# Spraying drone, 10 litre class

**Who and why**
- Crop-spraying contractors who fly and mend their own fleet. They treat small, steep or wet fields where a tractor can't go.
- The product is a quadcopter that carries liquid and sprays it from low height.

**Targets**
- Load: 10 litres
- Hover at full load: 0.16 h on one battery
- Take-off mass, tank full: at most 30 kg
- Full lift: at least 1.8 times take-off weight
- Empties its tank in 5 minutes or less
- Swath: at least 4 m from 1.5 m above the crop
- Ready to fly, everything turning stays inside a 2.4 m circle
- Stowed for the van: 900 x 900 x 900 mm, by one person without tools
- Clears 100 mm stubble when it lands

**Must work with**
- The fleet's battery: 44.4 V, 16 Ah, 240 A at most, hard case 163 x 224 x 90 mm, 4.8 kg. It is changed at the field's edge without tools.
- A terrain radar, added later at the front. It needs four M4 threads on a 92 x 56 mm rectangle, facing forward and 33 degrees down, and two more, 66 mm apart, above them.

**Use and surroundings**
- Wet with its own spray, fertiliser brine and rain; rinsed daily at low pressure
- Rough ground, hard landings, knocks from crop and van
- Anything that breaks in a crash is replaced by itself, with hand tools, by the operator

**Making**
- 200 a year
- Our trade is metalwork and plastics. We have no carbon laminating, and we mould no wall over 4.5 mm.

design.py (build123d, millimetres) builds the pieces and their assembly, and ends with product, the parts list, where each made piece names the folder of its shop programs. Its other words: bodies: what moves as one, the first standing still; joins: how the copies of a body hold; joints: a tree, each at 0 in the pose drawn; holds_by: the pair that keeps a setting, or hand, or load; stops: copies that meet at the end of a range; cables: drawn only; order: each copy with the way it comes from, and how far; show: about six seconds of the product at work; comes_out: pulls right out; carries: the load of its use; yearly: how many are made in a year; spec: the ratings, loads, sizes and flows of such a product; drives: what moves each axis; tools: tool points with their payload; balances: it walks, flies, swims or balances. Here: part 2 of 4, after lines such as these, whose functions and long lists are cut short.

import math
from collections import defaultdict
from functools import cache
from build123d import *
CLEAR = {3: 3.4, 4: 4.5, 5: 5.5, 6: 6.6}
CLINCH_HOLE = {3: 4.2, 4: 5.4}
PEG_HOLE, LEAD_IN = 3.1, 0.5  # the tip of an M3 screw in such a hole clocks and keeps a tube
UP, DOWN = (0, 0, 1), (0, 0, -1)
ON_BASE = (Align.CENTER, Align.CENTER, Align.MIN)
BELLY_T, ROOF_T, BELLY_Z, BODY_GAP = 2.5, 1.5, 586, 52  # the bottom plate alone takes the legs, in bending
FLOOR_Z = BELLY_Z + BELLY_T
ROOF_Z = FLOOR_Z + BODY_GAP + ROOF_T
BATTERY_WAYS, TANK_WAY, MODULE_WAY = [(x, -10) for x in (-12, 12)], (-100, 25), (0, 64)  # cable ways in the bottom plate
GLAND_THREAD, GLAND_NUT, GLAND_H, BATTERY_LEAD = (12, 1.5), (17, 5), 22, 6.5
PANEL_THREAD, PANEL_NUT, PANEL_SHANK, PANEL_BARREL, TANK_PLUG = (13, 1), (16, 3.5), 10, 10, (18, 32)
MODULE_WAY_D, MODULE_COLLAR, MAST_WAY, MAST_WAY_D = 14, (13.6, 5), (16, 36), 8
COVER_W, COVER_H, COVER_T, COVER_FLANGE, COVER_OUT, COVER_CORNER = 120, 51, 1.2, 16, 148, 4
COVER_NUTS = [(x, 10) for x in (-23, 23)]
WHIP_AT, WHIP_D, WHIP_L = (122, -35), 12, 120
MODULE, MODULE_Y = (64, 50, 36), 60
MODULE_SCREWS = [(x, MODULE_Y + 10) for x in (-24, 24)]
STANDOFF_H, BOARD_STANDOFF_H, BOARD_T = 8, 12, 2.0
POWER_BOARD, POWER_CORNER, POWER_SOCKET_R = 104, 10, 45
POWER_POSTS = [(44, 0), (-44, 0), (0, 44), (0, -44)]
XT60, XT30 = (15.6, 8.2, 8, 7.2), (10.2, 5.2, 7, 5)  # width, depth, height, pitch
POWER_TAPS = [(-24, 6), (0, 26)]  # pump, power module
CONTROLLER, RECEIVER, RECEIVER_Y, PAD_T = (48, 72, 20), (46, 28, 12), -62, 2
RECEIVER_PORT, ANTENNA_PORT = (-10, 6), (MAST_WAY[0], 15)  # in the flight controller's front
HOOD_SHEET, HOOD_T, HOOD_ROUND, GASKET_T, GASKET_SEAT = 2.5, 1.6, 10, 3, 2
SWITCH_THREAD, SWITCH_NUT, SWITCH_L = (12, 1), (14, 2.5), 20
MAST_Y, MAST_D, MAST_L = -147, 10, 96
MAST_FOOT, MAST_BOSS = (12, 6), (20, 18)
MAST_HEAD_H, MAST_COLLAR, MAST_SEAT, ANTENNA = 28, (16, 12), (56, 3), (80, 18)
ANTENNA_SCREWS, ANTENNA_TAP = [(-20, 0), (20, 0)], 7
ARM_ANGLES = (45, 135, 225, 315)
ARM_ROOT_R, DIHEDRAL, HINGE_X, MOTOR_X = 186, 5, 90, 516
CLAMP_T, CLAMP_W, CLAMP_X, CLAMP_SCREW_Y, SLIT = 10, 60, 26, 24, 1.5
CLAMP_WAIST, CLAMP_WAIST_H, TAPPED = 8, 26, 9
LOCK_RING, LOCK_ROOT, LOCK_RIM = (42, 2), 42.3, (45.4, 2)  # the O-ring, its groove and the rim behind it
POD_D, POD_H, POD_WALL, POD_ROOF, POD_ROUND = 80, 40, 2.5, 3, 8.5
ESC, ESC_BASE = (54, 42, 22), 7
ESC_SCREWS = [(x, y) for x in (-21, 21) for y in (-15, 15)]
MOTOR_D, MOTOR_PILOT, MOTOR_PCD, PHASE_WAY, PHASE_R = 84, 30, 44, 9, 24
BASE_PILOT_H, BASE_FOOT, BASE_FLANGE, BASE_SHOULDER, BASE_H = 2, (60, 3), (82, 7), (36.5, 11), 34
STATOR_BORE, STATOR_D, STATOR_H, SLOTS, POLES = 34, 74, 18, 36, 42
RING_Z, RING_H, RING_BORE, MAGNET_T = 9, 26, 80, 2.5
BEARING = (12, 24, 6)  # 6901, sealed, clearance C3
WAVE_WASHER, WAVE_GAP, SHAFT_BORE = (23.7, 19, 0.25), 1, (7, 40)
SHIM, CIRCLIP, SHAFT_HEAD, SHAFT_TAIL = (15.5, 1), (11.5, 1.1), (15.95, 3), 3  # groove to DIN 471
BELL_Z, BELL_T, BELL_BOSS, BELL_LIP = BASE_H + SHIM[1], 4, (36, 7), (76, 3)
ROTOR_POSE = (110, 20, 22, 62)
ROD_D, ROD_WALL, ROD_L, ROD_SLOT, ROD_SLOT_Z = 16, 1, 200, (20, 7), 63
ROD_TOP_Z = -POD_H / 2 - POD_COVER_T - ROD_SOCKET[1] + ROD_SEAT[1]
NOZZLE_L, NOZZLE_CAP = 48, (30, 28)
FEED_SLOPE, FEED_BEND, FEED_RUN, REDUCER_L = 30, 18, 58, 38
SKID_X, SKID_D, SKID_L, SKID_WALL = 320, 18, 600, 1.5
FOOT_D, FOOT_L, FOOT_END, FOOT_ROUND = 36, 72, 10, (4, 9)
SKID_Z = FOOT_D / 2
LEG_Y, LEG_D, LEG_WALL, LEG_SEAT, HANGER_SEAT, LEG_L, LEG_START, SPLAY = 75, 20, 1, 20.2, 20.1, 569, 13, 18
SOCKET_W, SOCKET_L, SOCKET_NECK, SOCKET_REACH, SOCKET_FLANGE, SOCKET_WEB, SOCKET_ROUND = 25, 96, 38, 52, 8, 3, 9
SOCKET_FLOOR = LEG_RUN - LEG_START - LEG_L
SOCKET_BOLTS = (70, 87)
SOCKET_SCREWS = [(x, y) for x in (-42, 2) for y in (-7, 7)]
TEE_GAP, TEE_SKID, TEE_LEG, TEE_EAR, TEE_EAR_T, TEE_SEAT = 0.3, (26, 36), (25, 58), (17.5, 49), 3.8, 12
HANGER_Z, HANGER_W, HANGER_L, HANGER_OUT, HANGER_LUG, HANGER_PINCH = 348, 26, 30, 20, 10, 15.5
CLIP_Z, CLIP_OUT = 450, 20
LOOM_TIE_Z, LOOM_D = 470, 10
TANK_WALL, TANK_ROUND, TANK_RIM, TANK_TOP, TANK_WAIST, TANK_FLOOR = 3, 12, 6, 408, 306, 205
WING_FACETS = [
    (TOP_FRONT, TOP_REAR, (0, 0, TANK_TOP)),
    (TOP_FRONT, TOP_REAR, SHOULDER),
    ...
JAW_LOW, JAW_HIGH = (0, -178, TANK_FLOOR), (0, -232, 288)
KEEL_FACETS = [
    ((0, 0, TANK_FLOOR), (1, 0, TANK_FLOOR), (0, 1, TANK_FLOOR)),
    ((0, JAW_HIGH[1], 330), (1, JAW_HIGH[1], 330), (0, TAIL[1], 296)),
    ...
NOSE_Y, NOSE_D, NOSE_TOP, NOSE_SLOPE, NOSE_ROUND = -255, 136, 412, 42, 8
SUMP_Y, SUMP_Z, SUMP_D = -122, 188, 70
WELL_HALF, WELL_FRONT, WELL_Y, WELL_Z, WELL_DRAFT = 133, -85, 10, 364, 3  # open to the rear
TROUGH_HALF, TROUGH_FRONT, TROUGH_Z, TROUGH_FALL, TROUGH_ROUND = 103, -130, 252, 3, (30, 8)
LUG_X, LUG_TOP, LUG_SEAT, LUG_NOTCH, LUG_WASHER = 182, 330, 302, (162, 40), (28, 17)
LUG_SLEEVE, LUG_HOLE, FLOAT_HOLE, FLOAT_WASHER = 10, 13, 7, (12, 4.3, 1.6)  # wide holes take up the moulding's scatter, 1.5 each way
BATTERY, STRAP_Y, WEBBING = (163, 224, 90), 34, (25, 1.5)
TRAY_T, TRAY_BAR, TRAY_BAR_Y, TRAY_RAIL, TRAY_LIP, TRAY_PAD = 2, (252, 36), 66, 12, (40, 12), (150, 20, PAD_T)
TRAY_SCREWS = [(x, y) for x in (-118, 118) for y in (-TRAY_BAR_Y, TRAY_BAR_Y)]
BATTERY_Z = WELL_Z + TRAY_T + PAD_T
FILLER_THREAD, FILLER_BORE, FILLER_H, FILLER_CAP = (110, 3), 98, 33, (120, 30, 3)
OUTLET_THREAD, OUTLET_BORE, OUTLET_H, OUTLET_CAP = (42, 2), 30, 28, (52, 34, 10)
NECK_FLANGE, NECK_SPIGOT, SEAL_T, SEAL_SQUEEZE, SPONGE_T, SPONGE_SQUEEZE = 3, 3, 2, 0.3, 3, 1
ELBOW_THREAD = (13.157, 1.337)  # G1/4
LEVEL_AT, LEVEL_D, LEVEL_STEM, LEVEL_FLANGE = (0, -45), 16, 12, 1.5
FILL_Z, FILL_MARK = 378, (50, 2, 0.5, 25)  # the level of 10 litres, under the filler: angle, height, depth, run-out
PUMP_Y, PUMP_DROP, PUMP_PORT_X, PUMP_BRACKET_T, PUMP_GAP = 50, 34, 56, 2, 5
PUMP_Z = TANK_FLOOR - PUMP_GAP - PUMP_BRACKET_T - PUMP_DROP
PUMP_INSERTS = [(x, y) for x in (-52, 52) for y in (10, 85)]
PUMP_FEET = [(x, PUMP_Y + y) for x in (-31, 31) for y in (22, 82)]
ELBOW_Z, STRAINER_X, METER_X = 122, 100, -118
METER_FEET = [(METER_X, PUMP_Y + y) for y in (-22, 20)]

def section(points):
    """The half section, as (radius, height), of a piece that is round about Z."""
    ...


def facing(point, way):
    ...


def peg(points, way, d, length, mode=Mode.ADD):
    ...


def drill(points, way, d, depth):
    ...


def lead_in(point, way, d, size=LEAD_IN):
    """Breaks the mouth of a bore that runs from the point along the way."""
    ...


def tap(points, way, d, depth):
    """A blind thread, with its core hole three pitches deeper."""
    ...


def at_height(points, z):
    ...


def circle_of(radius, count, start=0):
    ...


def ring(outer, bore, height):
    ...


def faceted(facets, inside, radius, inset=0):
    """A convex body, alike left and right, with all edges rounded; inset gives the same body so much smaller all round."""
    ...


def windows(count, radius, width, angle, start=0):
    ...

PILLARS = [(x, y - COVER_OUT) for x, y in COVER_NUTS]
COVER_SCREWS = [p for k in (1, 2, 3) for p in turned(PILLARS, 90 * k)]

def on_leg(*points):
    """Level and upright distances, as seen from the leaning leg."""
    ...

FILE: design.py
SOCKET_TOP = Vector(0, 0, 1).rotate(Axis.Y, SPLAY)
SOCKET_TAPS = [(u, y, w) for x, y in SOCKET_SCREWS for u, w in on_leg((x, 0))]


def socket_outline():
    half = SOCKET_W / 2
    inner, under = on_leg((-SOCKET_REACH, 0), (-SOCKET_REACH, -SOCKET_FLANGE))
    crotch = (-half, SOCKET_NECK + 6 - SOCKET_L)
    with BuildSketch(Plane.XZ) as sketch:
        Polygon(inner, under, crotch, (-half, -SOCKET_L), (half, -SOCKET_L), (half, -half * math.tan(math.radians(SPLAY))), align=None)
        fillet(sketch.vertices().sort_by_distance((*crotch, 0))[0], 12)
    return sketch.sketch


def socket_recess():
    """Taken from both sides, it leaves a gusset between flange and socket."""
    far = on_leg((-2 * SOCKET_REACH, -SOCKET_FLANGE))[0]
    corner = (-SOCKET_W / 2, (SOCKET_W / 2 * math.sin(math.radians(SPLAY)) - SOCKET_FLANGE) / math.cos(math.radians(SPLAY)))
    with BuildSketch(Plane.XZ) as sketch:
        Polygon(far, (far[0], -SOCKET_L), (corner[0], -SOCKET_L), corner, align=None)
        fillet(sketch.vertices().sort_by_distance((*corner, 0))[0], 6.5)
    return sketch.sketch


def socket_neck():
    with BuildSketch() as sketch:
        RectangleRounded(SOCKET_W, SOCKET_W, SOCKET_ROUND)
    return sketch.sketch


def make_leg_socket():
    with BuildPart() as socket:
        extrude(socket_outline(), SOCKET_W / 2, both=True)
        for hand in (1, -1):
            extrude(Pos(0, hand * SOCKET_WEB / 2, 0) * socket_recess(), SOCKET_W, dir=(0, hand, 0), mode=Mode.SUBTRACT)
        split(bisect_by=Plane.XY.offset(SOCKET_NECK - SOCKET_L))
        extrude(Pos(0, 0, -SOCKET_L) * socket_neck(), SOCKET_NECK)
        drill([(0, 0, -SOCKET_L)], UP, LEG_SEAT, SOCKET_L - SOCKET_FLOOR)
        drill([(-SOCKET_W, 0, -z) for z in SOCKET_BOLTS], (1, 0, 0), CLEAR[3], 2 * SOCKET_W)
        drill(SOCKET_TAPS[:2], -SOCKET_TOP, 4, SOCKET_FLANGE + 1)
        tap(SOCKET_TAPS[2:], -SOCKET_TOP, 4, TAPPED)
    return socket.part


HANGER_PEG_Z = SOCKET_FLOOR - (BELLY_Z - HANGER_Z) / math.cos(math.radians(SPLAY))


def make_leg():
    """Hangs from its top end."""
    with BuildPart() as leg:
        with Locations((0, 0, -LEG_L)):
            add(ring(LEG_D, LEG_D - 2 * LEG_WALL, LEG_L))
        drill([(-LEG_D, 0, SOCKET_FLOOR - z) for z in SOCKET_BOLTS], (1, 0, 0), CLEAR[3], 2 * LEG_D)
        drill([(0, -LEG_D, HANGER_PEG_Z)], (0, 1, 0), PEG_HOLE, 2 * LEG_D)
    return leg.part


def make_skid():
    with BuildPart() as skid:
        with Locations((0, 0, -SKID_L / 2)):
            add(ring(SKID_D, SKID_D - 2 * SKID_WALL, SKID_L))
        drill([(-SKID_D, 0, z) for z in (-LEG_Y, LEG_Y)], (1, 0, 0), CLEAR[3], 2 * SKID_D)
    return skid.part


TEE_SCREWS = [(-TEE_EAR[0], TEE_EAR[1]), (TEE_EAR[0], TEE_EAR[1])]


def tee_room():
    """The two tubes' seats; the leg stands on a ledge above the skid."""
    with BuildPart() as room:
        peg([(-TEE_SKID[1] / 2, 0, 0)], (1, 0, 0), SKID_D, TEE_SKID[1])
        peg([(0, 0, 0)], (0, 1, 0), LEG_D - 4, LEG_START)
        peg([(0, LEG_START, 0)], (0, 1, 0), LEG_D, TEE_LEG[1] - LEG_START)
    return room.part


def make_tee_half():
    """Two of these clamp a leg to its skid: x along the skid, y up the leg. Their ears meet before they are overstrained."""
    with BuildPart() as tee:
        peg([(-TEE_SKID[1] / 2, 0, 0)], (1, 0, 0), *TEE_SKID)
        peg([(0, 0, 0)], (0, 1, 0), *TEE_LEG)
        fillet(tee.edges(Select.NEW), 2)
        with BuildSketch():
            with Locations((0, TEE_EAR[1])):
                SlotCenterToCenter(2 * TEE_EAR[0], 10)
        extrude(amount=TEE_EAR_T + TEE_GAP / 2, taper=2)
        with BuildSketch():
            Rectangle(TEE_SKID[1], 2 * TEE_LEG[1])
            with Locations((0, TEE_EAR[1] - 1)):
                Rectangle(3 * TEE_EAR[0], 20)
        extrude(amount=TEE_SKID[0], taper=1, mode=Mode.INTERSECT)
        add(tee_room(), mode=Mode.SUBTRACT)
        split(bisect_by=Plane.XY.offset(TEE_GAP / 2))
        drill([(0, 0, TEE_SEAT)], UP, 9, 2)
        drill([(0, 0), *TEE_SCREWS], UP, CLEAR[3], TEE_SEAT)
    return tee.part


FOOT_BORE = SKID_D - 1


def make_foot():
    with BuildPart() as foot:
        peg([(0, 0, 0)], UP, FOOT_D, FOOT_L)
        fillet(foot.faces().sort_by(Axis.Z)[-1].edges(), FOOT_ROUND[1])
        fillet(foot.faces().sort_by(Axis.Z)[0].edges(), FOOT_ROUND[0])
        drill([(0, 0, 0)], UP, FOOT_BORE, FOOT_L - FOOT_END)
    return foot.part


def leg_x(z):
    return SKID_X - (z - SKID_Z) * math.tan(math.radians(SPLAY))


HANGER_REACH, HANGER_DROP = LUG_X - leg_x(HANGER_Z), LUG_TOP - HANGER_Z
HANGER_BOLT = next((u, 0, w) for u, w in on_leg((HANGER_REACH, HANGER_DROP)))
HANGER_JAW, HANGER_STEP = 6, 11.5


def hanger_outline():
    half, slope, c = HANGER_W / 2, math.tan(math.radians(SPLAY)), math.cos(math.radians(SPLAY))
    low, high = on_leg((HANGER_REACH - 8, HANGER_DROP), (HANGER_REACH - 8, HANGER_DROP + HANGER_LUG))
    heel = ((HANGER_DROP / c + HANGER_L / 2) / slope, -HANGER_L / 2)
    crook = (-half, (HANGER_DROP + HANGER_LUG) / c + half * slope)
    with BuildSketch(Plane.XZ) as sketch:
        Polygon(heel, (HANGER_OUT, -HANGER_L / 2), (HANGER_OUT, HANGER_L / 2), (-half, HANGER_L / 2), crook, high, low, align=None)
        fillet(sketch.vertices().filter_by(lambda v: v.X > 0), 5)
        fillet(sketch.vertices().sort_by_distance((*crook, 0))[0], 4.5)
    return sketch.sketch


def make_tank_hanger():
    """A peg sets its height and heading on the leg, which it pinches; the tank is bolted up against its level lug."""
    with BuildPart() as hanger:
        extrude(hanger_outline(), HANGER_W / 2, both=True)
        with Locations(*[(HANGER_STEP + 10, hand * (HANGER_JAW + 10), 0) for hand in (1, -1)]):
            Box(20, 20, HANGER_L, mode=Mode.SUBTRACT)
        drill([(0, 0, -HANGER_L / 2)], UP, HANGER_SEAT, HANGER_L)
        lead_in((0, 0, HANGER_L / 2), DOWN, HANGER_SEAT)
        drill([(0, 0, 0)], (0, 1, 0), 3, HANGER_W / 2)
        with Locations((HANGER_OUT / 2, 0, 0)):
            Box(HANGER_OUT, SLIT, HANGER_L, mode=Mode.SUBTRACT)
        drill([(HANGER_PINCH, 0, 0)], (0, 1, 0), CLEAR[4], HANGER_JAW)
        drill([(HANGER_PINCH, 0, 0)], (0, -1, 0), 4, HANGER_JAW)
        drill([HANGER_BOLT], SOCKET_TOP, 6, HANGER_LUG)
    return hanger.part


# ---------------------------------------------------------------- tank
LUGS = [(x, y) for x in (-LUG_X, LUG_X) for y in (-LEG_Y, LEG_Y)]
CHIN_WAY = Vector(0, 0, 1).rotate(Axis.X, -NOSE_SLOPE)
JAW_RUN = (Vector(JAW_HIGH) - Vector(JAW_LOW)).normalized()
JAW_WAY = Vector(0, JAW_RUN.Z, -JAW_RUN.Y)
CHIN_RUN = Vector(0, -CHIN_WAY.Z, CHIN_WAY.Y)
# Inserts: place, way in, thread, length. The six on the front take a radar, when one is fitted
FRONT_INSERTS = [(Vector(JAW_LOW) + JAW_RUN * s + Vector(x, 0, 0), JAW_WAY, 4, 8) for s in (16, 72) for x in (-46, 46)]
FRONT_INSERTS += [(Vector(JAW_HIGH) + CHIN_RUN * 18 + Vector(x, 0, 0), CHIN_WAY, 4, 8) for x in (-33, 33)]
TANK_INSERTS = FRONT_INSERTS + [(Vector(x, y, TANK_FLOOR), Vector(UP), 4, 8) for x, y in PUMP_INSERTS] + [(Vector(x, WELL_Y + y, WELL_Z), Vector(DOWN), 4, 8) for x, y in TRAY_SCREWS]
FILLER_HOLE, OUTLET_HOLE = FILLER_BORE + 6, OUTLET_BORE + 6


def tank_nose(inset):
    with BuildPart() as nose:
        with BuildSketch(Plane.XY.offset(TANK_WAIST - 50)):
            with Locations((0, NOSE_Y + 20)):
                SlotCenterToCenter(40, NOSE_D - 2 * inset, rotation=90)
        extrude(amount=NOSE_TOP - TANK_WAIST + 50 - inset)
        split(bisect_by=Plane(Vector(JAW_HIGH) + CHIN_WAY * inset, z_dir=CHIN_WAY))
        chin = nose.faces().filter_by(Plane((0, 0, 0), z_dir=CHIN_WAY)).edges().sort_by(Axis.Z)[1:]
        fillet(nose.faces().sort_by(Axis.Z)[-1].edges() + chin, NOSE_ROUND - inset)
    return nose.part


def tank_sump(inset):
    with BuildPart() as sump:
        with Locations((0, SUMP_Y, SUMP_Z + inset)):
            Cone(SUMP_D / 2 - inset / 2, SUMP_D / 2 - inset / 2 + 18, 24, align=ON_BASE)
        fillet(sump.faces().sort_by(Axis.Z)[0].edges(), NOSE_ROUND - inset)
    return sump.part


def tank_recess(x0, x1, y0, y1, z, inset, way=1):
    """A drafted pocket with its floor at z, from above, or with way -1 from below."""
    with BuildPart() as recess:
        with BuildSketch(Plane((0, 0, z - way * inset), x_dir=(1, 0, 0), z_dir=(0, 0, way))):
            with Locations(((x0 + x1) / 2, way * (y0 + y1) / 2)):
                RectangleRounded(x1 - x0 + 2 * inset, y1 - y0 + 2 * inset, 10 + inset)
        extrude(amount=NOSE_TOP - LUG_TOP + 10, taper=-WELL_DRAFT)
        fillet(recess.faces().sort_by(Axis((0, 0, 0), (0, 0, way)))[0].edges(), 4 + inset)
    return recess.part


def tank_trough(inset):
    """Under the battery, and open to the rear: it sheds rain and spills aft, parts the liquid left and right against slosh, and lets a hand reach the straps."""
    with BuildPart() as trough:
        with BuildSketch(Plane.XY.offset(WELL_Z)) as plan:
            with Locations((0, TROUGH_FRONT - inset)):
                RectangleRounded(2 * (TROUGH_HALF + inset), 2 * SKID_X, TROUGH_ROUND[0] + inset, align=(Align.CENTER, Align.MIN))
        extrude(plan.sketch, WELL_Z - TANK_FLOOR, dir=DOWN, taper=WELL_DRAFT)
        extrude(plan.sketch, NOSE_TOP - WELL_Z + 10, taper=-WELL_DRAFT)
        split(bisect_by=Plane((0, 0, TROUGH_Z), z_dir=Vector(UP).rotate(Axis.X, -TROUGH_FALL)).offset(-inset))
        fillet(trough.faces().sort_by(Axis.Z)[0].edges(), TROUGH_ROUND[1] + inset)
    return trough.part


def tank_bay(inset):
    """The trough, with a ledge on each side for the battery tray."""
    with BuildPart() as bay:
        add(tank_trough(inset))
        add(tank_recess(-WELL_HALF, WELL_HALF, WELL_FRONT, SKID_X, WELL_Z, inset))
        fillet(bay.edges(Select.NEW), TANK_RIM - inset)
    return bay.part


def mould_pin(d, length, inset):
    with BuildPart() as pin:
        peg([(0, 0, -1)], UP, d + 2 * inset, length + inset + 1)
        fillet(pin.faces().sort_by(Axis.Z)[-1].edges(), 0.45 * d + inset)
    return pin.part


@cache
def tank_form(inset):
    """The mould's cavity, or with an inset of one wall the room inside."""
    with BuildPart() as form:
        add(faceted(WING_FACETS, (0, 0, 330), TANK_ROUND, inset))
        add(faceted(KEEL_FACETS, (0, 0, 250), TANK_ROUND, inset))
        add(tank_nose(inset))
        add(tank_sump(inset))
        add(tank_bay(inset), mode=Mode.SUBTRACT)
        fillet(form.edges(Select.NEW), TANK_RIM - inset)
        for x, y in LUGS:
            near, far = sorted(math.copysign(v, x) for v in (LUG_NOTCH[0], SKID_X))
            for z, way in ((LUG_TOP, 1), (LUG_SEAT, -1)):
                add(tank_recess(near, far, y - LUG_NOTCH[1] / 2, y + LUG_NOTCH[1] / 2, z, inset, way), mode=Mode.SUBTRACT)
                fillet(form.edges(Select.NEW), TANK_RIM - inset)
        drill(at_height(LUGS, LUG_SEAT - 1), UP, LUG_HOLE + 2 * inset, LUG_TOP - LUG_SEAT + 2)
        for at, way, thread, length in TANK_INSERTS:
            with Locations(facing(at, way)):
                add(mould_pin(thread + 1, length + 3, inset), mode=Mode.SUBTRACT)
    return form.part


def make_tank():
    """Holds 10 litres to its mark and 11.2 to the brim."""
    angle, height, depth, run_out = FILL_MARK
    with BuildPart() as tank:
        add(tank_form(0))
        add(tank_form(TANK_WALL), mode=Mode.SUBTRACT)
        drill([(0, NOSE_Y, NOSE_TOP)], DOWN, FILLER_HOLE, 2 * TANK_WALL)
        drill([(0, SUMP_Y, SUMP_Z)], UP, OUTLET_HOLE, 2 * TANK_WALL)
        drill(at_height([LEVEL_AT], TANK_FLOOR), UP, LEVEL_D, 2 * TANK_WALL)
        extrude(Pos(0, NOSE_Y, FILL_Z) * windows(1, NOSE_D / 2 - depth + run_out, 2 * run_out, angle, -90), height / 2, both=True, mode=Mode.SUBTRACT)
    return tank.part


def neck_profile(thread, hole, flange, height):
    """The outside of a neck that is spin-welded into the tank; z = 0 is the tank's skin."""
    (d, pitch), spigot = thread, hole / 2 - 0.2
    root, run_out = d / 2 - 0.75 * pitch, NECK_FLANGE + 2 * pitch
    return [(spigot, -NECK_SPIGOT), (spigot, 0), (flange / 2, 0), (flange / 2, NECK_FLANGE), (root, NECK_FLANGE), (root, run_out), (d / 2, run_out), (d / 2, height - pitch / 2), (d / 2 - pitch / 2, height)]


FILLER_PROFILE = neck_profile(FILLER_THREAD, FILLER_HOLE, FILLER_CAP[0], FILLER_H)
OUTLET_PROFILE = neck_profile(OUTLET_THREAD, OUTLET_HOLE, OUTLET_CAP[0] + 6, OUTLET_H)
STRAINER_RIM, STRAINER_T = (FILLER_BORE + 3, 3.5), 2  # the strainer lies too deep for the seal to meet it


def make_filler_neck():
    with BuildPart() as neck:
        revolve(section([(FILLER_BORE / 2, -NECK_SPIGOT), *FILLER_PROFILE, (FILLER_BORE / 2, FILLER_H)]), Axis.Z)
        drill([(0, 0, FILLER_H)], DOWN, *STRAINER_RIM)
    return neck.part


def make_outlet_neck():
    with BuildPart() as neck:
        revolve(section([(OUTLET_BORE / 2, -NECK_SPIGOT), *OUTLET_PROFILE, (OUTLET_BORE / 2, OUTLET_H)]), Axis.Z)
    return neck.part


CAP_FLUTE, FILLER_FLUTES, OUTLET_FLUTES, VENT_D = (12, 1.2), 18, 10, 6


def screw_cap(size, thread, flutes, hole):
    """z = 0 is the seal's seat; the seal is kept in the thread's relief."""
    (d, height, top), (major, pitch) = size, thread
    with BuildPart() as cap:
        revolve(section([(hole / 2, top), (d / 2 - 1.5, top), (d / 2, top - 1.5), (d / 2, top - height), (major / 2, top - height), (major / 2, -2 * pitch), (major / 2 + 0.3, -2 * pitch),
                         (major / 2 + 0.3, 0), (hole / 2, 0)]), Axis.Z)
        drill(at_height(circle_of(d / 2 + CAP_FLUTE[0] / 2 - CAP_FLUTE[1], flutes), top), DOWN, CAP_FLUTE[0], height - 10)
    return cap.part


def make_filler_cap():
    return screw_cap(FILLER_CAP, FILLER_THREAD, FILLER_FLUTES, VENT_D)


def make_outlet_cap():
    return screw_cap(OUTLET_CAP, OUTLET_THREAD, OUTLET_FLUTES, ELBOW_THREAD[0])


def make_filler_seal():
    """Closed-cell EPDM sponge, which a hand's torque squeezes by a third."""
    return ring(FILLER_THREAD[0] + 0.8, FILLER_BORE - 2, SPONGE_T)


def make_outlet_seal():
    return ring(OUTLET_THREAD[0] - 1, OUTLET_BORE - 2, SEAL_T)


LUG_WASHER_PROFILE = [(LUG_WASHER[0] / 2 - 6, -LUG_WASHER[1]), (LUG_WASHER[0] / 2, -9), (LUG_WASHER[0] / 2, 0)]


def make_lug_washer():
    with BuildPart() as washer:
        revolve(section([(CLEAR[6] / 2, -LUG_WASHER[1]), *LUG_WASHER_PROFILE, (CLEAR[6] / 2, 0)]), Axis.Z)
    return washer.part


TRAY_END = BATTERY[1] / 2 + 1  # the lips' inner faces


def tray_outline(reach):
    """Two bars and two rails, with a tongue that reaches so far at each end."""
    with BuildSketch() as sketch:
        with GridLocations(0, 2 * TRAY_BAR_Y, 1, 2):
            RectangleRounded(*TRAY_BAR, 6)
        Rectangle(BATTERY[0], 2 * TRAY_BAR_Y)
        Rectangle(TRAY_LIP[0], 2 * reach)
        RectangleRounded(BATTERY[0] - 2 * TRAY_RAIL, 2 * TRAY_BAR_Y - TRAY_BAR[1], 8, mode=Mode.SUBTRACT)
        with Locations(*TRAY_SCREWS):
            Circle(FLOAT_HOLE / 2, mode=Mode.SUBTRACT)
    return sketch.sketch


def make_battery_tray():
    """Bridges the trough. Its lips stop the pack fore and aft; the straps go round pack and rails."""
    start = TRAY_END - TRAY_T
    with BuildPart() as tray:
        extrude(tray_outline(start), TRAY_T)
        with BuildSketch(Plane.YZ):
            RectangleRounded(2 * (TRAY_END + TRAY_T), 2 * TRAY_LIP[1], 2 * TRAY_T, align=(Align.CENTER, Align.MIN))
            with Locations((0, TRAY_T)):
                RectangleRounded(2 * TRAY_END, 2 * TRAY_LIP[1], TRAY_T, align=(Align.CENTER, Align.MIN), mode=Mode.SUBTRACT)
            Rectangle(2 * start, 2 * TRAY_LIP[1], mode=Mode.SUBTRACT)
            Rectangle(4 * TRAY_END, 2 * TRAY_LIP[1], mode=Mode.INTERSECT)
        extrude(amount=TRAY_LIP[0] / 2, both=True)
    return tray.part


def make_pump_bracket():
    with BuildPart() as bracket:
        with BuildSketch():
            with Locations((0, 70)):
                RectangleRounded(122, 140, 9)
                RectangleRounded(42, 104, 10, mode=Mode.SUBTRACT)
            with Locations((METER_X + 30, PUMP_Y - 1)):  # the flow meter's wing
                RectangleRounded(78, 58, 9)
                RectangleRounded(40, 34, 8, mode=Mode.SUBTRACT)
        extrude(amount=PUMP_BRACKET_T)
        drill(PUMP_INSERTS, UP, FLOAT_HOLE, PUMP_BRACKET_T)
        drill(PUMP_FEET + METER_FEET, UP, CLINCH_HOLE[4], PUMP_BRACKET_T)
    return bracket.part


# ---------------------------------------------------------------- standard parts
HEX_KEY = {3: 2.5, 4: 3, 6: 5}
CAP_HEAD, BUTTON_HEAD, NUT = {3: 5.5, 4: 7, 6: 10}, {3: (5.7, 1.65, 2), 4: (7.6, 2.2, 2.5), 6: (10.5, 3.3, 4)}, {3: (5.5, 2.4, 4), 6: (10, 5.2, 5.2)}


def hexagon(across, z=0):
    with BuildSketch(Plane.XY.offset(z)) as sketch:
        RegularPolygon(across / 2, 6, major_radius=False)
    return sketch.sketch


def screw(d, length, head, key, key_depth):
    """head: its half section, from the shank outward and over the top."""
    with BuildPart() as part:
        revolve(section([(0, -length), (0.39 * d, -length), (d / 2, 0.12 * d - length), *head, (0, head[-1][1])]), Axis.Z)
        extrude(hexagon(key, head[-1][1]), -key_depth, mode=Mode.SUBTRACT)
    return part.part


def cap_screw(d, length):
    r = CAP_HEAD[d] / 2
    return screw(d, length, [(d / 2, 0), (r, 0), (r, 0.9 * d), (r - 0.09 * d, d)], HEX_KEY[d], 0.55 * d)


def button_screw(d, length):
    across, high, key = BUTTON_HEAD[d]
    return screw(d, length, [(d / 2, 0), (across / 2, 0), (across / 2, 0.15 * high), (0.44 * across, 0.5 * high), (0.35 * across, 0.8 * high), (0.25 * across, high)], key, 0.6 * high)


def nut(d):
    across, high, overall = NUT[d]
    with BuildPart() as part:
        extrude(hexagon(across), high)
        peg([(0, 0, 0)], UP, 0.92 * across, overall)
        drill([(0, 0, 0)], UP, d, overall)
    return part.part


def panel_nut(size, d):
    with BuildPart() as part:
        extrude(hexagon(size[0]), size[1])
        drill([(0, 0, 0)], UP, d, size[1])
    return part.part


def make_gland():
    with BuildPart() as gland:
        peg([(0, 0, -8)], UP, GLAND_THREAD[0], GLAND_H + 8)
        extrude(hexagon(15), 3.5)
        revolve(section([(0, 5.5), (8.4, 5.5), (8.4, 16.5), (6, GLAND_H), (0, GLAND_H)]), Axis.Z)
        drill([(0, 0, -8)], UP, BATTERY_LEAD, GLAND_H + 8)
    return gland.part


def clinch_nut(d):
    across, high = {3: (6.3, 1.5), 4: (7.9, 2)}[d]
    with BuildPart() as part:
        peg([(0, 0, 0)], UP, across, high)
        peg([(0, 0, 0)], DOWN, CLINCH_HOLE[d], 0.9)
        drill([(0, 0, -1)], UP, d, high + 1)
    return part.part


def insert(d, length):
    with BuildPart() as part:
        peg([(0, 0, 0)], DOWN, d + 1, length)
        drill([(0, 0, 0)], DOWN, d, length)
    return part.part


def dowel(d, length):
    with BuildPart() as pin:
        peg([(0, 0, 0)], UP, d, length)
        chamfer(pin.edges().filter_by(GeomType.CIRCLE), d / 10)
    return pin.part


def make_lock_ring():
    with BuildPart() as o_ring:
        Torus(sum(LOCK_RING) / 2, LOCK_RING[1] / 2)
    return o_ring.part


def make_wave_washer():
    """Three waves, drawn 0.2 into the ring that they press."""
    outer, bore, thick = WAVE_WASHER
    rise = (WAVE_GAP + 0.2 - thick) / 2
    edges = [Edge.make_spline([Vector(x, y, rise * (1 + math.cos(k * math.pi / 4))) for k, (x, y) in enumerate(circle_of(d / 2, 24))], periodic=True, parameters=list(range(25))) for d in (bore, outer)]
    return Solid.extrude(Face.make_surface_from_curves(*edges), (0, 0, thick))


def raceway(play):
    """The inner ring's outside, from the bottom up, with the groove that the balls run in."""
    r, w = 7.9 + play, BEARING[2]
    return [(r, 0.3), (r, w / 2 - 1.2), (r - 0.7, w / 2 - 0.5), (r - 0.7, w / 2 + 0.5), (r, w / 2 + 1.2), (r, w - 0.3)]


def make_bearing_inner():
    r, w, race = BEARING[0] / 2, BEARING[2], raceway(0)
    with BuildPart() as inner:
        revolve(section([(r, 0), (race[0][0], 0), *race[1:-1], (race[0][0], w), (r, w)]), Axis.Z)
    return inner.part


def make_bearing_outer():
    """With its balls and seals, which stand back from the ring's faces."""
    r, w = BEARING[1] / 2, BEARING[2]
    with BuildPart() as outer:
        revolve(section([(r, 0), (r, w), (r - 1.8, w), (r - 1.8, w - 0.3), *raceway(0.05)[::-1], (r - 1.8, 0.3), (r - 1.8, 0)]), Axis.Z)
    return outer.part


def make_circlip():
    with BuildPart() as clip:
        with BuildSketch():
            with Locations((0.3, 0)):
                Circle(7.5)
            Circle(CIRCLIP[0] / 2, mode=Mode.SUBTRACT)
            Rectangle(10, 2, align=(Align.MAX, Align.CENTER), mode=Mode.SUBTRACT)
        extrude(amount=1)
    return clip.part


def grommet(hole, bore, grip, lip):
    r = hole / 2
    with BuildPart() as part:
        revolve(section([(bore / 2, -lip), (r + lip, -lip), (r + lip, 0), (r, 0), (r, grip), (r + lip, grip), (r + lip, grip + lip), (bore / 2, grip + lip)]), Axis.Z)
    return part.part


# ---------------------------------------------------------------- bought units, insides
STATOR_YOKE, COIL_RISE = 50, 2.5


def make_stator():
    with BuildPart() as stator:
        add(ring(STATOR_YOKE, STATOR_BORE, STATOR_H))
        with Locations((0, 0, STATOR_H / 2)):
            with PolarLocations((STATOR_YOKE + STATOR_D) / 4 - 1, SLOTS):
                Box((STATOR_D - STATOR_YOKE) / 2 - 1, 3.9, STATOR_H + 2 * COIL_RISE)  # coils
            with PolarLocations(STATOR_D / 2 - 1.05, SLOTS):
                Box(1.9, 5.2, STATOR_H)  # pole shoes
    return stator.part


def make_magnet_ring():
    with BuildPart() as rotor:
        add(ring(MOTOR_D, RING_BORE, RING_H))
        with Locations((0, 0, BASE_SHOULDER[1] - RING_Z + STATOR_H / 2)):
            with PolarLocations(RING_BORE / 2 - MAGNET_T / 2 + 0.1, POLES):
                Box(MAGNET_T + 0.2, 4.6, STATOR_H)
    return rotor.part


def make_speed_controller():
    """A potted board on its cooling plate, with two capacitors."""
    with BuildPart() as esc:
        with BuildSketch() as sketch:
            Rectangle(*ESC[:2])
            chamfer(sketch.vertices(), 5)
        extrude(amount=ESC_BASE + 5)
        peg([(x, -14, ESC[2] - 5.5) for x in (6, 19)], (0, 1, 0), 11, 28)
        with Locations(*[(-15, y, ESC_BASE + 5) for y in (-12, 0, 12)]):
            Box(10, 8, 2, align=ON_BASE)
        drill(ESC_SCREWS, UP, 3, ESC_BASE)
    return esc.part


def case(size, radius=3):
    with BuildPart() as part:
        with BuildSketch():
            RectangleRounded(*size[:2], radius)
        extrude(amount=size[2])
        chamfer(part.faces().sort_by(Axis.Z)[-1].edges(), min(1.5, size[2] / 8))
    return part.part


def make_flight_controller():
    with BuildPart() as unit:
        add(case(CONTROLLER))
        with Locations((0, 0, CONTROLLER[2] / 2)):
            with GridLocations(CONTROLLER[0], 12, 2, 5):
                Box(4, 9, 6, mode=Mode.SUBTRACT)  # keyed sockets
        with Locations(*[(x, -CONTROLLER[1] / 2, z) for x, z in (RECEIVER_PORT, ANTENNA_PORT)]):
            Box(9, 4, 6, mode=Mode.SUBTRACT)
    return unit.part


def make_power_module():
    with BuildPart() as unit:
        add(case(MODULE, 5))
        peg([(0, MODULE_WAY[1] - MODULE_Y, 0)], DOWN, *MODULE_COLLAR)  # its leads leave through a collar that lines the plate's hole
        drill([(x, y - MODULE_Y) for x, y in MODULE_SCREWS], UP, 3, TAPPED)
    return unit.part


def make_whip():
    with BuildPart() as whip:
        peg([(0, 0, 0)], DOWN, WHIP_D, WHIP_L)
        fillet(whip.faces().sort_by(Axis.Z)[0].edges(), 4)
        peg([(0, 0, 0)], UP, 6, 9)
    return whip.part


def make_antenna():
    with BuildPart() as disc:
        revolve(section([(0, 0), (ANTENNA[0] / 2 - 4, 0), (ANTENNA[0] / 2, 5), (ANTENNA[0] / 2, ANTENNA[1] - 2), (ANTENNA[0] / 2 - 2, ANTENNA[1]), (0, ANTENNA[1])]), Axis.Z)
        with Locations((0, 0, ANTENNA[1] - 4)):
            Box(ANTENNA[0] + 14, 12, 4)
        drill(ANTENNA_SCREWS, UP, 3, ANTENNA_TAP)
    return disc.part


SOCKET_AT, PLUG, PLUG_NOSE, PLUG_PINS = (0, -BATTERY[1] / 2 - 14, 66), (30, 16, 22), (26, 13, 8), [(-7, 0), (7, 0)]


def connector(size, plug):
    """One end is bevelled, so that it mates one way only."""
    wide, deep, high, pitch = size
    with BuildPart() as part:
        with BuildSketch() as sketch:
            Rectangle(wide, deep)
            chamfer(sketch.vertices().group_by(Axis.X)[0], deep / 4)
        extrude(amount=high + 4 * plug)
        poles = [(-pitch / 2, 0), (pitch / 2, 0)]
        if plug:
            peg(poles, DOWN, pitch / 2, high - 2)
        else:
            drill(at_height(poles, high), DOWN, pitch / 2, high - 1)
    return part.part


def plug_nose(play=0):
    """One end is bevelled: turned round, the plug stops on the pocket's rim before its pins reach the contacts."""
    with BuildSketch() as sketch:
        Rectangle(PLUG_NOSE[0] + 2 * play, PLUG_NOSE[1] + 2 * play)
        chamfer(sketch.vertices().group_by(Axis.X)[0], 4)
    return sketch.sketch


def make_battery():
    with BuildPart() as pack:
        with BuildSketch():
            RectangleRounded(*BATTERY[:2], 10)
        extrude(amount=BATTERY[2])
        chamfer(pack.faces().sort_by(Axis.Z)[-1].edges(), 1.5)
        with Locations(SOCKET_AT):
            Box(PLUG[0] + 10, 30, 18, align=(Align.CENTER, Align.CENTER, Align.MAX))
        extrude(Pos(SOCKET_AT) * plug_nose(0.2), -PLUG_NOSE[2], mode=Mode.SUBTRACT)
        drill([(x, *SOCKET_AT[1:]) for x, _ in PLUG_PINS], DOWN, 7, PLUG_NOSE[2] + 8)
    return pack.part


def make_battery_plug():
    with BuildPart() as plug:
        add(case(PLUG, 6))
        extrude(plug_nose(), -PLUG_NOSE[2])
        peg(PLUG_PINS, DOWN, 7, PLUG_NOSE[2] + 7)
    return plug.part


def panel_key():
    with BuildSketch() as sketch:
        Circle(5.5)
        with Locations((5.5, 0)):
            Rectangle(2, 2, mode=Mode.SUBTRACT)
    return sketch.sketch


def make_tank_socket():
    """z = 0 is the plate's underside."""
    with BuildPart() as socket:
        peg([(0, 0, 0)], UP, PANEL_THREAD[0], PANEL_SHANK)
        peg([(0, 0, 0)], DOWN, TANK_PLUG[0], 2)
        peg([(0, 0, 0)], DOWN, 15, PANEL_BARREL)
        extrude(Pos(0, 0, -PANEL_BARREL) * panel_key(), PANEL_BARREL - 2, mode=Mode.SUBTRACT)
    return socket.part


def make_tank_plug():
    d, length = TANK_PLUG
    with BuildPart() as plug:
        revolve(section([(0, 0), (d / 2, 0), (d / 2, 10 - length), (6, -length), (0, -length)]), Axis.Z)
        extrude(panel_key(), PANEL_BARREL - 3)
    return plug.part


def make_safety_switch():
    """z = 0 is the hood's outside."""
    with BuildPart() as switch:
        peg([(0, 0, 0)], DOWN, SWITCH_THREAD[0], SWITCH_L)
        peg([(0, 0, 0)], UP, 15, 2)
        peg([(0, 0, 2)], UP, 9, 1.5)
    return switch.part


def make_battery_strap():
    """Runs over the pack and under the tray."""
    (wide, thick), high = WEBBING, BATTERY[2] + PAD_T + TRAY_T
    with BuildPart() as strap:
        with BuildSketch(Plane.XZ) as loop:
            Rectangle(BATTERY[0] + 2 * thick, high + 2 * thick)
            fillet(loop.vertices(), thick)
            Rectangle(BATTERY[0], high, mode=Mode.SUBTRACT)
        extrude(amount=wide / 2, both=True)
    return strap.part


PUSH_DEPTH, PUMP_L = 16, 123
BITE = 0.08  # of a push-in fitting's collet on its hose


def make_pump_case():
    """The origin lies between its ports; y runs to the motor."""
    with BuildPart() as pump:
        with BuildSketch(Plane.XZ.offset(17)):
            RectangleRounded(52, 52, 9)
        extrude(amount=-68)
        peg([(0, 51, 0)], (0, 1, 0), 52, PUMP_L - 68)
        fillet(pump.faces().sort_by(Axis.Y)[-1].edges(), 4)
        peg([(x, -17, z) for x in (-18, 0, 18) for z in (-18, 18)], (0, -1, 0), 6, 2)
        peg([(-PUMP_PORT_X, 0, 0)], (1, 0, 0), 20, 2 * PUMP_PORT_X)
        with Locations((0, 52, PUMP_DROP - 3)):
            Box(76, 76, 3, align=ON_BASE)
        with Locations((0, 52, 20)):
            Box(24, 70, PUMP_DROP - 22, align=ON_BASE)
        drill([(x, y - PUMP_Y, PUMP_DROP) for x, y in PUMP_FEET], DOWN, CLEAR[4], 3)
        drill([(-PUMP_PORT_X, 0, 0)], (1, 0, 0), 8, 2 * PUMP_PORT_X)
        for hand in (1, -1):
            drill([(hand * PUMP_PORT_X, 0, 0)], (-hand, 0, 0), 12 - BITE, PUSH_DEPTH)
        drill([(0, 58, 0)], (0, 1, 0), 47, 44)
        drill([(-30, 70, 0)], (1, 0, 0), 4, 10)  # cable entry
        drill([(0, 20, 0)], (0, 1, 0), 8.1, 40)
        drill([(0, 27.9, 0)], (0, 1, 0), 28, 10.2)
    return pump.part


def make_pump_rotor():
    with BuildPart() as rotor:
        peg([(0, 60, 0)], (0, 1, 0), 45, 40)
        drill([(0, 60, 0)], (0, 1, 0), 38, 37)
        peg([(0, 21, 0)], (0, 1, 0), 8, 78)
        peg([(0, 28, 1.5)], (0, 1, 0), 22, 10)  # the eccentric that strokes the diaphragm
    return rotor.part


ELBOW_DROP = SUMP_Z - OUTLET_H - SEAL_T + SEAL_SQUEEZE - OUTLET_CAP[2] - ELBOW_Z
ELBOW_X = 40


def make_elbow():
    with BuildPart() as elbow:
        peg([(0, 0, 0)], UP, ELBOW_THREAD[0], 9)
        extrude(hexagon(17), -7)
        peg([(0, 0, 0)], DOWN, 16, ELBOW_DROP + 10)
        peg([(-4, 0, -ELBOW_DROP)], (1, 0, 0), 15, 18)
        peg([(14, 0, -ELBOW_DROP)], (1, 0, 0), 21, ELBOW_X - 14)
        drill([(0, 0, 9)], DOWN, 8.5, ELBOW_DROP + 14)
        drill([(0, 0, -ELBOW_DROP)], (1, 0, 0), 8, ELBOW_X)
        drill([(ELBOW_X, 0, -ELBOW_DROP)], (-1, 0, 0), 12 - BITE, PUSH_DEPTH)
    return elbow.part


def make_line_filter():
    length = STRAINER_X - ELBOW_X
    with BuildPart() as part:
        revolve(section([(4, -PUSH_DEPTH), (6, -PUSH_DEPTH), (6, 2), (11, 2), (11, 24), (9, 25), (9, 35), (11, 36), (11, length - 4), (9, length - 4), (9, length), (6 - BITE / 2, length),
                         (6 - BITE / 2, length - PUSH_DEPTH), (4, length - PUSH_DEPTH)]), Axis.Z)
    return part.part

METER_HALF = 34


def make_flow_meter():
    with BuildPart() as meter:
        peg([(-METER_HALF, 0, 0)], (1, 0, 0), 17, 2 * METER_HALF)
        peg([(0, -16, 2)], (0, 1, 0), 44, 30)
        with Locations(Plane.XZ.shift_origin((0, 0, 2))):
            with PolarLocations(22, 4):
                Cylinder(4.5, 24)
        with Locations((0, -1, PUMP_DROP - 3)):  # foot
            Box(14, 54, 3, align=ON_BASE)
            Box(14, 24, 12, align=(Align.CENTER, Align.CENTER, Align.MAX))
        drill([(0, y - PUMP_Y, PUMP_DROP) for x, y in METER_FEET], DOWN, CLEAR[4], 3)
        drill([(-METER_HALF, 0, 0)], (1, 0, 0), 6, 2 * METER_HALF)
        drill([(METER_HALF, 0, 0)], (-1, 0, 0), 12 - BITE, PUSH_DEPTH)
        drill([(-METER_HALF, 0, 0)], (1, 0, 0), 8 - BITE, PUSH_DEPTH)
    return meter.part


TEE_RUN, TEE_BRANCH, FITTING_D = 22, 28, 14


def make_hose_tee():
    with BuildPart() as tee:
        peg([(0, -TEE_RUN, 0)], (0, 1, 0), FITTING_D + 1, 2 * TEE_RUN)
        peg([(0, 0, 0)], UP, FITTING_D, TEE_BRANCH)
        drill([(0, -TEE_RUN, 0)], (0, 1, 0), 6, 2 * TEE_RUN)
        drill([(0, 0, 0)], UP, 5.5, TEE_BRANCH)
        drill([(0, 0, TEE_BRANCH)], DOWN, 8 - BITE, PUSH_DEPTH)
        for hand in (1, -1):
            drill([(0, hand * TEE_RUN, 0)], (0, -hand, 0), 8 - BITE, PUSH_DEPTH)
    return tee.part


def make_twin_clip():
    with BuildPart() as clip:
        with BuildSketch():
            Circle(LEG_D / 2 + 3.5)
            with Locations((CLIP_OUT, 0)):
                Circle(FITTING_D / 2 + 3)
                Circle(FITTING_D / 2, mode=Mode.SUBTRACT)
            Circle(LEG_D / 2, mode=Mode.SUBTRACT)
            with Locations((-LEG_D / 2, 0), (CLIP_OUT + FITTING_D / 2, 0)):
                Rectangle(9, 2, mode=Mode.SUBTRACT)
        extrude(amount=8, both=True)
    return clip.part


def make_reducer():
    with BuildPart() as part:
        revolve(section([(3 - BITE / 2, 0), (5.5, 0), (5.5, 14), (4.5, 16), (4.5, 20), (7, 22), (7, REDUCER_L), (4, REDUCER_L), (4, 24), (2, 22), (2, 14), (3 - BITE / 2, 14)]), Axis.Z)
    return part.part


NOZZLE_PINCH = (-13, 0, 12)


def make_nozzle_body():
    """z = 0 is the rod's end. The anti-drip valve lies along x."""
    with BuildPart() as body:
        peg([(0, 0, 18)], DOWN, 21, 26)
        peg([(0, 0, 0)], DOWN, 18, NOZZLE_L)
        peg([(0, 0, -22)], (1, 0, 0), 22, 22)
        peg([(20, 0, -22)], (1, 0, 0), 32, 14)
        peg([(34, 0, -22)], (1, 0, 0), 17, 12)
        with Locations(NOZZLE_PINCH):
            Box(9, 10, 9)
        with Locations((-10, 0, 10)):
            Box(20, 1.2, 16, mode=Mode.SUBTRACT)
        drill([NOZZLE_PINCH], (0, 1, 0), CLEAR[3], 5)
        drill([NOZZLE_PINCH], (0, -1, 0), 3, 5)
        drill([(0, 0, 0)], UP, ROD_D, 18)
        revolve(section([(0, 0), (2, 0), (2, 4), (2.3, 4), (2, 8), (2.3, 8), (1.8, 12), (0, 12)]), Axis.Z)  # barbed hose tail
        drill([(0, 0, 12)], DOWN, 2.6, NOZZLE_L + 12)
    return body.part


CAP_GRIP = 10


def make_nozzle_cap():
    d, h = NOZZLE_CAP
    with BuildPart() as cap:
        revolve(section([(9, CAP_GRIP), (d / 2 - 3, CAP_GRIP), (d / 2, CAP_GRIP - 5), (d / 2, -8), (d / 2 - 4, CAP_GRIP - h), (6, CAP_GRIP - h), (6, -3), (9, -3)]), Axis.Z)
        with Locations((0, 0, -1)):
            with PolarLocations(d / 2, 6):
                Box(4, 3, 12)
    return cap.part


def make_nozzle_tip():
    """A flat fan of 110 degrees, across the way of flight."""
    with BuildPart() as tip:
        revolve(section([(2, 0), (8.9, 0), (8.9, -3), (5.9, -3), (5.9, -24), (3.5, -28), (0.6, -28), (0.6, -24), (2, -22)]), Axis.Z)
        with Locations((0, 0, -28)):
            Box(12, 1.4, 4, mode=Mode.SUBTRACT)
    return tip.part


def make_filler_strainer():
    r = FILLER_BORE / 2 - 2
    with BuildPart() as basket:
        revolve(section([(r - 1, 0), (STRAINER_RIM[0] / 2 - 0.2, 0), (STRAINER_RIM[0] / 2 - 0.2, -STRAINER_T), (r, -STRAINER_T), (r - 6, -48), (0, -48), (0, -47), (r - 7, -47)]), Axis.Z)
        drill(at_height(circle_of(14, 6) + circle_of(30, 12), -49), UP, 10, 3)  # windows
    return basket.part


def make_vent():
    with BuildPart() as vent:
        revolve(section([(1, -5), (VENT_D / 2 - 0.5, -5), (VENT_D / 2 + 0.5, -FILLER_CAP[2]), (VENT_D / 2, -FILLER_CAP[2]), (VENT_D / 2, 0), (7, 0), (6, 2), (1, 2)]), Axis.Z)
    return vent.part


def make_level_switch():
    r, low = LEVEL_STEM / 2, -LEVEL_FLANGE
    with BuildPart() as switch:
        revolve(section([(0, -10), (6, -10), (6, low - 2), (13, low - 2), (13, low), (r, low), (r, TANK_WALL + 2), (r + 1, TANK_WALL + 2), (r, 7), (3, 7),
                         (3, 12), (7.5, 12), (7.5, 30), (3, 30), (3, 42), (0, 42)]), Axis.Z)
    return switch.part


def make_level_seal():
    """The tank's hole squeezes it by a sixth; its lip springs out inside."""
    r, tight = LEVEL_STEM / 2, LEVEL_D / 2 + 0.4
    with BuildPart() as seal:
        revolve(section([(r, -LEVEL_FLANGE), (12, -LEVEL_FLANGE), (12, 0), (tight, 0), (tight, TANK_WALL), (tight + 0.4, TANK_WALL), (r + 1.5, TANK_WALL + 2), (r, TANK_WALL + 2)]), Axis.Z)
    return seal.part


def cable_tie(d, beside):
    """Round a tube and the hose that lies under it."""
    with BuildPart() as tie:
        with BuildSketch():
            Circle(d / 2 + 1)
            if beside:
                with Locations((d / 2 + beside / 2, 0)):
                    Circle(beside / 2 + 1.2)
            Circle(d / 2, mode=Mode.SUBTRACT)
            if beside:
                with Locations((d / 2 + beside / 2, 0)):
                    Circle(beside / 2 + 0.2, mode=Mode.SUBTRACT)
            with Locations((0, d / 2 + 2.2)):
                Rectangle(5, 4)
        extrude(amount=2.4, both=True)
    return tie.part


def hose(path, outer, bore):
    with BuildPart() as part:
        with BuildSketch(Plane(path @ 0, z_dir=path % 0)):
            Circle(outer / 2)
            Circle(bore / 2, mode=Mode.SUBTRACT)
        sweep(path=path)
    return part.part


def make_suction_hose():
    turn = STRAINER_X + 10
    start, end = Vector(turn, SUMP_Y, ELBOW_Z), Vector(turn, PUMP_Y, PUMP_Z)
    with BuildLine() as path:
        Line((STRAINER_X - PUSH_DEPTH, SUMP_Y, ELBOW_Z), start)
        TangentArc(start, end, tangent=(1, 0, 0))
        Line(end, (PUMP_PORT_X - PUSH_DEPTH, PUMP_Y, PUMP_Z))
    return hose(path.wire(), 12, 8)


def make_link_hose():
    return ring(12, 8, -METER_X - METER_HALF - PUMP_PORT_X + 2 * PUSH_DEPTH)


SPLITTER_SLOPE, SPLITTER_BEND, SPLITTER_RUN = 35, 30, 42
SPLITTER_WAY = Vector(1, 0, 0).rotate(Axis.Y, -SPLITTER_SLOPE)
DELIVERY_START = Vector(METER_X - METER_HALF - 2, PUMP_Y, PUMP_Z)
DELIVERY_END = DELIVERY_START + Vector(0, 0, -SPLITTER_BEND) + Vector(0, 0, SPLITTER_BEND).rotate(Axis.Y, -SPLITTER_SLOPE)
SPLITTER = DELIVERY_END - SPLITTER_WAY * (SPLITTER_RUN - PUSH_DEPTH + 8)


def make_delivery_hose():
    with BuildLine() as path:
        Line(DELIVERY_START + Vector(PUSH_DEPTH + 2, 0, 0), DELIVERY_START)
        TangentArc(DELIVERY_START, DELIVERY_END, tangent=(-1, 0, 0))
        Line(DELIVERY_END, SPLITTER + SPLITTER_WAY * (TEE_BRANCH - PUSH_DEPTH))
    return hose(path.wire(), 8, 5.5)


FEED_WAY = Vector(-1, 0, 0).rotate(Axis.Y, FEED_SLOPE)
FEED_LOW = Vector(0, 0, -ROD_SLOT_Z - FEED_BEND + 3)
FEED_HIGH = FEED_LOW + Vector(-FEED_BEND, 0, 0) + Vector(FEED_BEND, 0, 0).rotate(Axis.Y, FEED_SLOPE - 90)
FEED_END = FEED_HIGH + FEED_WAY * FEED_RUN


def make_feed_hose():
    with BuildLine() as path:
        Line((0, 0, -ROD_L), FEED_LOW)
        TangentArc(FEED_LOW, FEED_HIGH, tangent=UP)
        Line(FEED_HIGH, FEED_END)
    return hose(path.wire(), 6, 4)


# ---------------------------------------------------------------- where each copy sits, in the order of assembly
places, bodies, joins = defaultdict(list), defaultdict(list), []
HERE = Location()


def fit(piece, place, body="frame"):
    places[piece].append(place)
    bodies[body].append(f"{piece}-{len(places[piece])}")
    return bodies[body][-1]


def point(frame, *at):
    return [round(v, 3) for v in (frame * Pos(*at)).position]


def heading(frame, way):
    return [round(v, 6) for v in ((frame * Pos(Vector(way))).position - frame.position).normalized()]


def put(copies, frame, way, travel):
    return {"put": [copies] if isinstance(copies, str) else copies, "from": heading(frame, way), "travel": travel}


def fasten(piece, frame, points, way, travel, body="frame"):
    """Screws, nuts and the like, each with its z along the way that it comes from."""
    return put([fit(piece, frame * facing(p, way), body) for p in points], frame, way, travel)


def group(name, steps, frame, way, travel):
    return [{"group": name, "steps": steps}, put("@" + name, frame, way, travel)]


def join(step, other, how):
    joins.extend([copy, other, how] for copy in step["put"])
    return step


def laid(copies, how):
    return {"put": copies, "in_place": how}


ARMS = [Rot(0, 0, a) * Pos(ARM_ROOT_R, 0, FLOOR_Z + BODY_GAP / 2) * Rot(0, -DIHEDRAL, 0) for a in ARM_ANGLES]
PODS = [arm * Pos(MOTOR_X, 0, 0) for arm in ARMS]
MOTORS = [pod * Pos(0, 0, POD_H / 2) for pod in PODS]
HUBS = [motor * Pos(0, 0, BELL_Z + BELL_BOSS[1]) * Rot(0, 0, pose - a) for motor, pose, a in zip(MOTORS, ROTOR_POSE, ARM_ANGLES)]
RODS = [pod * Pos(0, 0, ROD_TOP_Z) for pod in PODS]
SIDES = [HERE, Rot(0, 0, 180)]
OUTWARD, INWARD, LEFT, RIGHT = (1, 0, 0), (-1, 0, 0), (0, 1, 0), (0, -1, 0)
BOARD_Z, DECK_Z, HOOD_Z = BELLY_Z + BOARD_STANDOFF_H, ROOF_Z - ROOF_T + STANDOFF_H, ROOF_Z + GASKET_SEAT
MAST = Pos(0, MAST_Y, ROOF_Z + MAST_BOSS[1])
ARM_SOCKETS = [Rot(0, 0, a) * Pos(POWER_SOCKET_R, 0, BOARD_Z + BOARD_T) * Rot(0, 0, 90) for a in ARM_ANGLES]
TAP_SOCKETS = [Pos(x, y, BOARD_Z + BOARD_T) for x, y in POWER_TAPS]
PUMP = Pos(0, PUMP_Y, PUMP_Z)
PACK = Pos(0, WELL_Y, BATTERY_Z)


def leg_frame(side, y, z):
    return side * Pos(leg_x(z), y, z) * Rot(0, -SPLAY, 0)


HOSE_TEES = [leg_frame(side, y, CLIP_Z) * Pos(CLIP_OUT, 0, -18) for side, y in zip(SIDES, (-LEG_Y, LEG_Y))]
LOOM_TIE = leg_frame(SIDES[1], -LEG_Y, LOOM_TIE_Z) * Rot(0, 0, 180)
SPLITTER_AT = Location(Plane(SPLITTER, x_dir=Vector(0, 1, 0).cross(SPLITTER_WAY), z_dir=SPLITTER_WAY))


def build_body():
    belly = fit("Bottom plate", Pos(0, 0, BELLY_Z))
    steps = [{"put": [belly]}]
    steps.append(join(put([fit("Board standoff", Pos(x, y, BELLY_Z)) for x, y in POWER_POSTS], HERE, DOWN, 15), belly, "press"))
    steps += [fasten("Gland", HERE, at_height(BATTERY_WAYS, BELLY_Z), DOWN, 15), fasten("Gland nut", HERE, at_height(BATTERY_WAYS, FLOOR_Z), UP, 10),
              put(fit("Tank socket", Pos(*TANK_WAY, BELLY_Z)), HERE, DOWN, 15), fasten("Socket nut", HERE, at_height([TANK_WAY], FLOOR_Z), UP, 10)]
    steps += [put(fit("Front cover", Pos(0, -COVER_OUT, FLOOR_Z)), HERE, UP, 20), fasten("Mast pillar", HERE, at_height(PILLARS, FLOOR_Z + COVER_T), UP, 20),
              fasten("Screw M4x12", HERE, at_height(PILLARS, BELLY_Z), DOWN, 15)]
    for k in (1, 2, 3):
        frame = Rot(0, 0, 90 * k) * Pos(0, -COVER_OUT, FLOOR_Z)
        cover = fit("Side cover", frame)
        steps += group(f"cover {k}", [{"put": [cover]}, join(fasten("Clinch nut M3", frame, at_height(COVER_NUTS, COVER_T), UP, 5), cover, "press")], HERE, UP, 20)
    steps += [fasten("Button screw M3x6", HERE, at_height(COVER_SCREWS, BELLY_Z), DOWN, 12),
              put(fit("Power module", Pos(0, MODULE_Y, BELLY_Z) * Rot(0, 180, 0)), HERE, DOWN, 20),
              fasten("Button screw M3x8", HERE, at_height(MODULE_SCREWS, FLOOR_Z), UP, 12),
              put(fit("Whip antenna", Pos(*WHIP_AT, BELLY_Z)), HERE, DOWN, 15),
              fasten("Nut M6", HERE, at_height([WHIP_AT], FLOOR_Z), UP, 15),
              *group("power board", [{"put": [fit("Power board", Pos(0, 0, BOARD_Z))]},
                                     join(put([fit("Arm socket", at) for at in ARM_SOCKETS] + [fit("Tap socket", at) for at in TAP_SOCKETS], HERE, UP, 10), "Power board-1", "solder")], HERE, UP, 30),
              fasten("Button screw M3x6", HERE, at_height(POWER_POSTS, BOARD_Z + BOARD_T), UP, 12)]
    return steps + [join(put(fit("Tap plug", at * Pos(0, 0, XT30[2])), HERE, UP, 10), f"Tap socket-{n}", "press") for n, at in enumerate(TAP_SOCKETS, 1)]


def build_gear(k, side):
    skid = fit("Skid", side * Pos(SKID_X, 0, SKID_Z) * Rot(0, -SPLAY, 0) * Rot(90, 0, 0))
    steps = [{"put": [skid]}]
    for y in (-LEG_Y, LEG_Y):
        top, middle, low = (leg_frame(side, y, z) for z in (BELLY_Z, HANGER_Z, SKID_Z))
        leg, hanger = fit("Leg", top * Pos(0, 0, -SOCKET_FLOOR)), fit("Tank hanger", middle)
        joins.append([hanger, leg, "clamp"])
        inner = [{"put": [fit("Leg socket", top)]}, put(leg, top, DOWN, SOCKET_L),
                 fasten("Screw M3x30", top, [(SOCKET_W / 2, 0, -z) for z in SOCKET_BOLTS], OUTWARD, 35),
                 fasten("Lock nut M3", top, [(-SOCKET_W / 2, 0, -z) for z in SOCKET_BOLTS], INWARD, 8)]
        if point(top, 0, 0, 0)[1] < 0:
            clip, tee = fit("Twin clip", leg_frame(side, y, CLIP_Z)), fit("Hose tee", HOSE_TEES[k])
            inner += [join(put(clip, top, DOWN, LEG_L), leg, "clamp"), join(put(tee, top, DOWN, 30), clip, "clamp")]
        inner += [put(hanger, top, DOWN, LEG_L), fasten("Button screw M3x6", middle, [(0, HANGER_W / 2, 0)], LEFT, 10),
                  fasten("Screw M4x12", middle, [(HANGER_PINCH, HANGER_JAW, 0)], LEFT, 20)]
        steps += group(f"leg {len(places['Leg'])}", inner, top, UP, 20)
        for hand in (1, -1):
            half = fit("Tee half", low * Location(Plane((0, 0, 0), x_dir=(0, hand, 0), z_dir=(hand, 0, 0))))
            joins.append([half, leg, "clamp"])
            steps.append(put(half, low, (hand, 0, 0), 20))
        seats = [(TEE_SEAT, 0, 0)] + [(TEE_EAR_T + TEE_GAP / 2, x, z) for x, z in TEE_SCREWS]
        steps += [fasten("Screw M3x30", low, seats[:1], OUTWARD, 35), fasten("Screw M3x14", low, seats[1:], OUTWARD, 20),
                  fasten("Lock nut M3", low, [(-x, y, z) for x, y, z in seats], INWARD, 10)]
    for hand in (1, -1):
        steps.append(join(fasten("Foot", side, [(SKID_X, hand * (SKID_L / 2 + FOOT_END - FOOT_L), SKID_Z)], (0, hand, 0), FOOT_L), skid, "press"))
    return group(f"gear {k + 1}", steps, HERE, DOWN, 30)
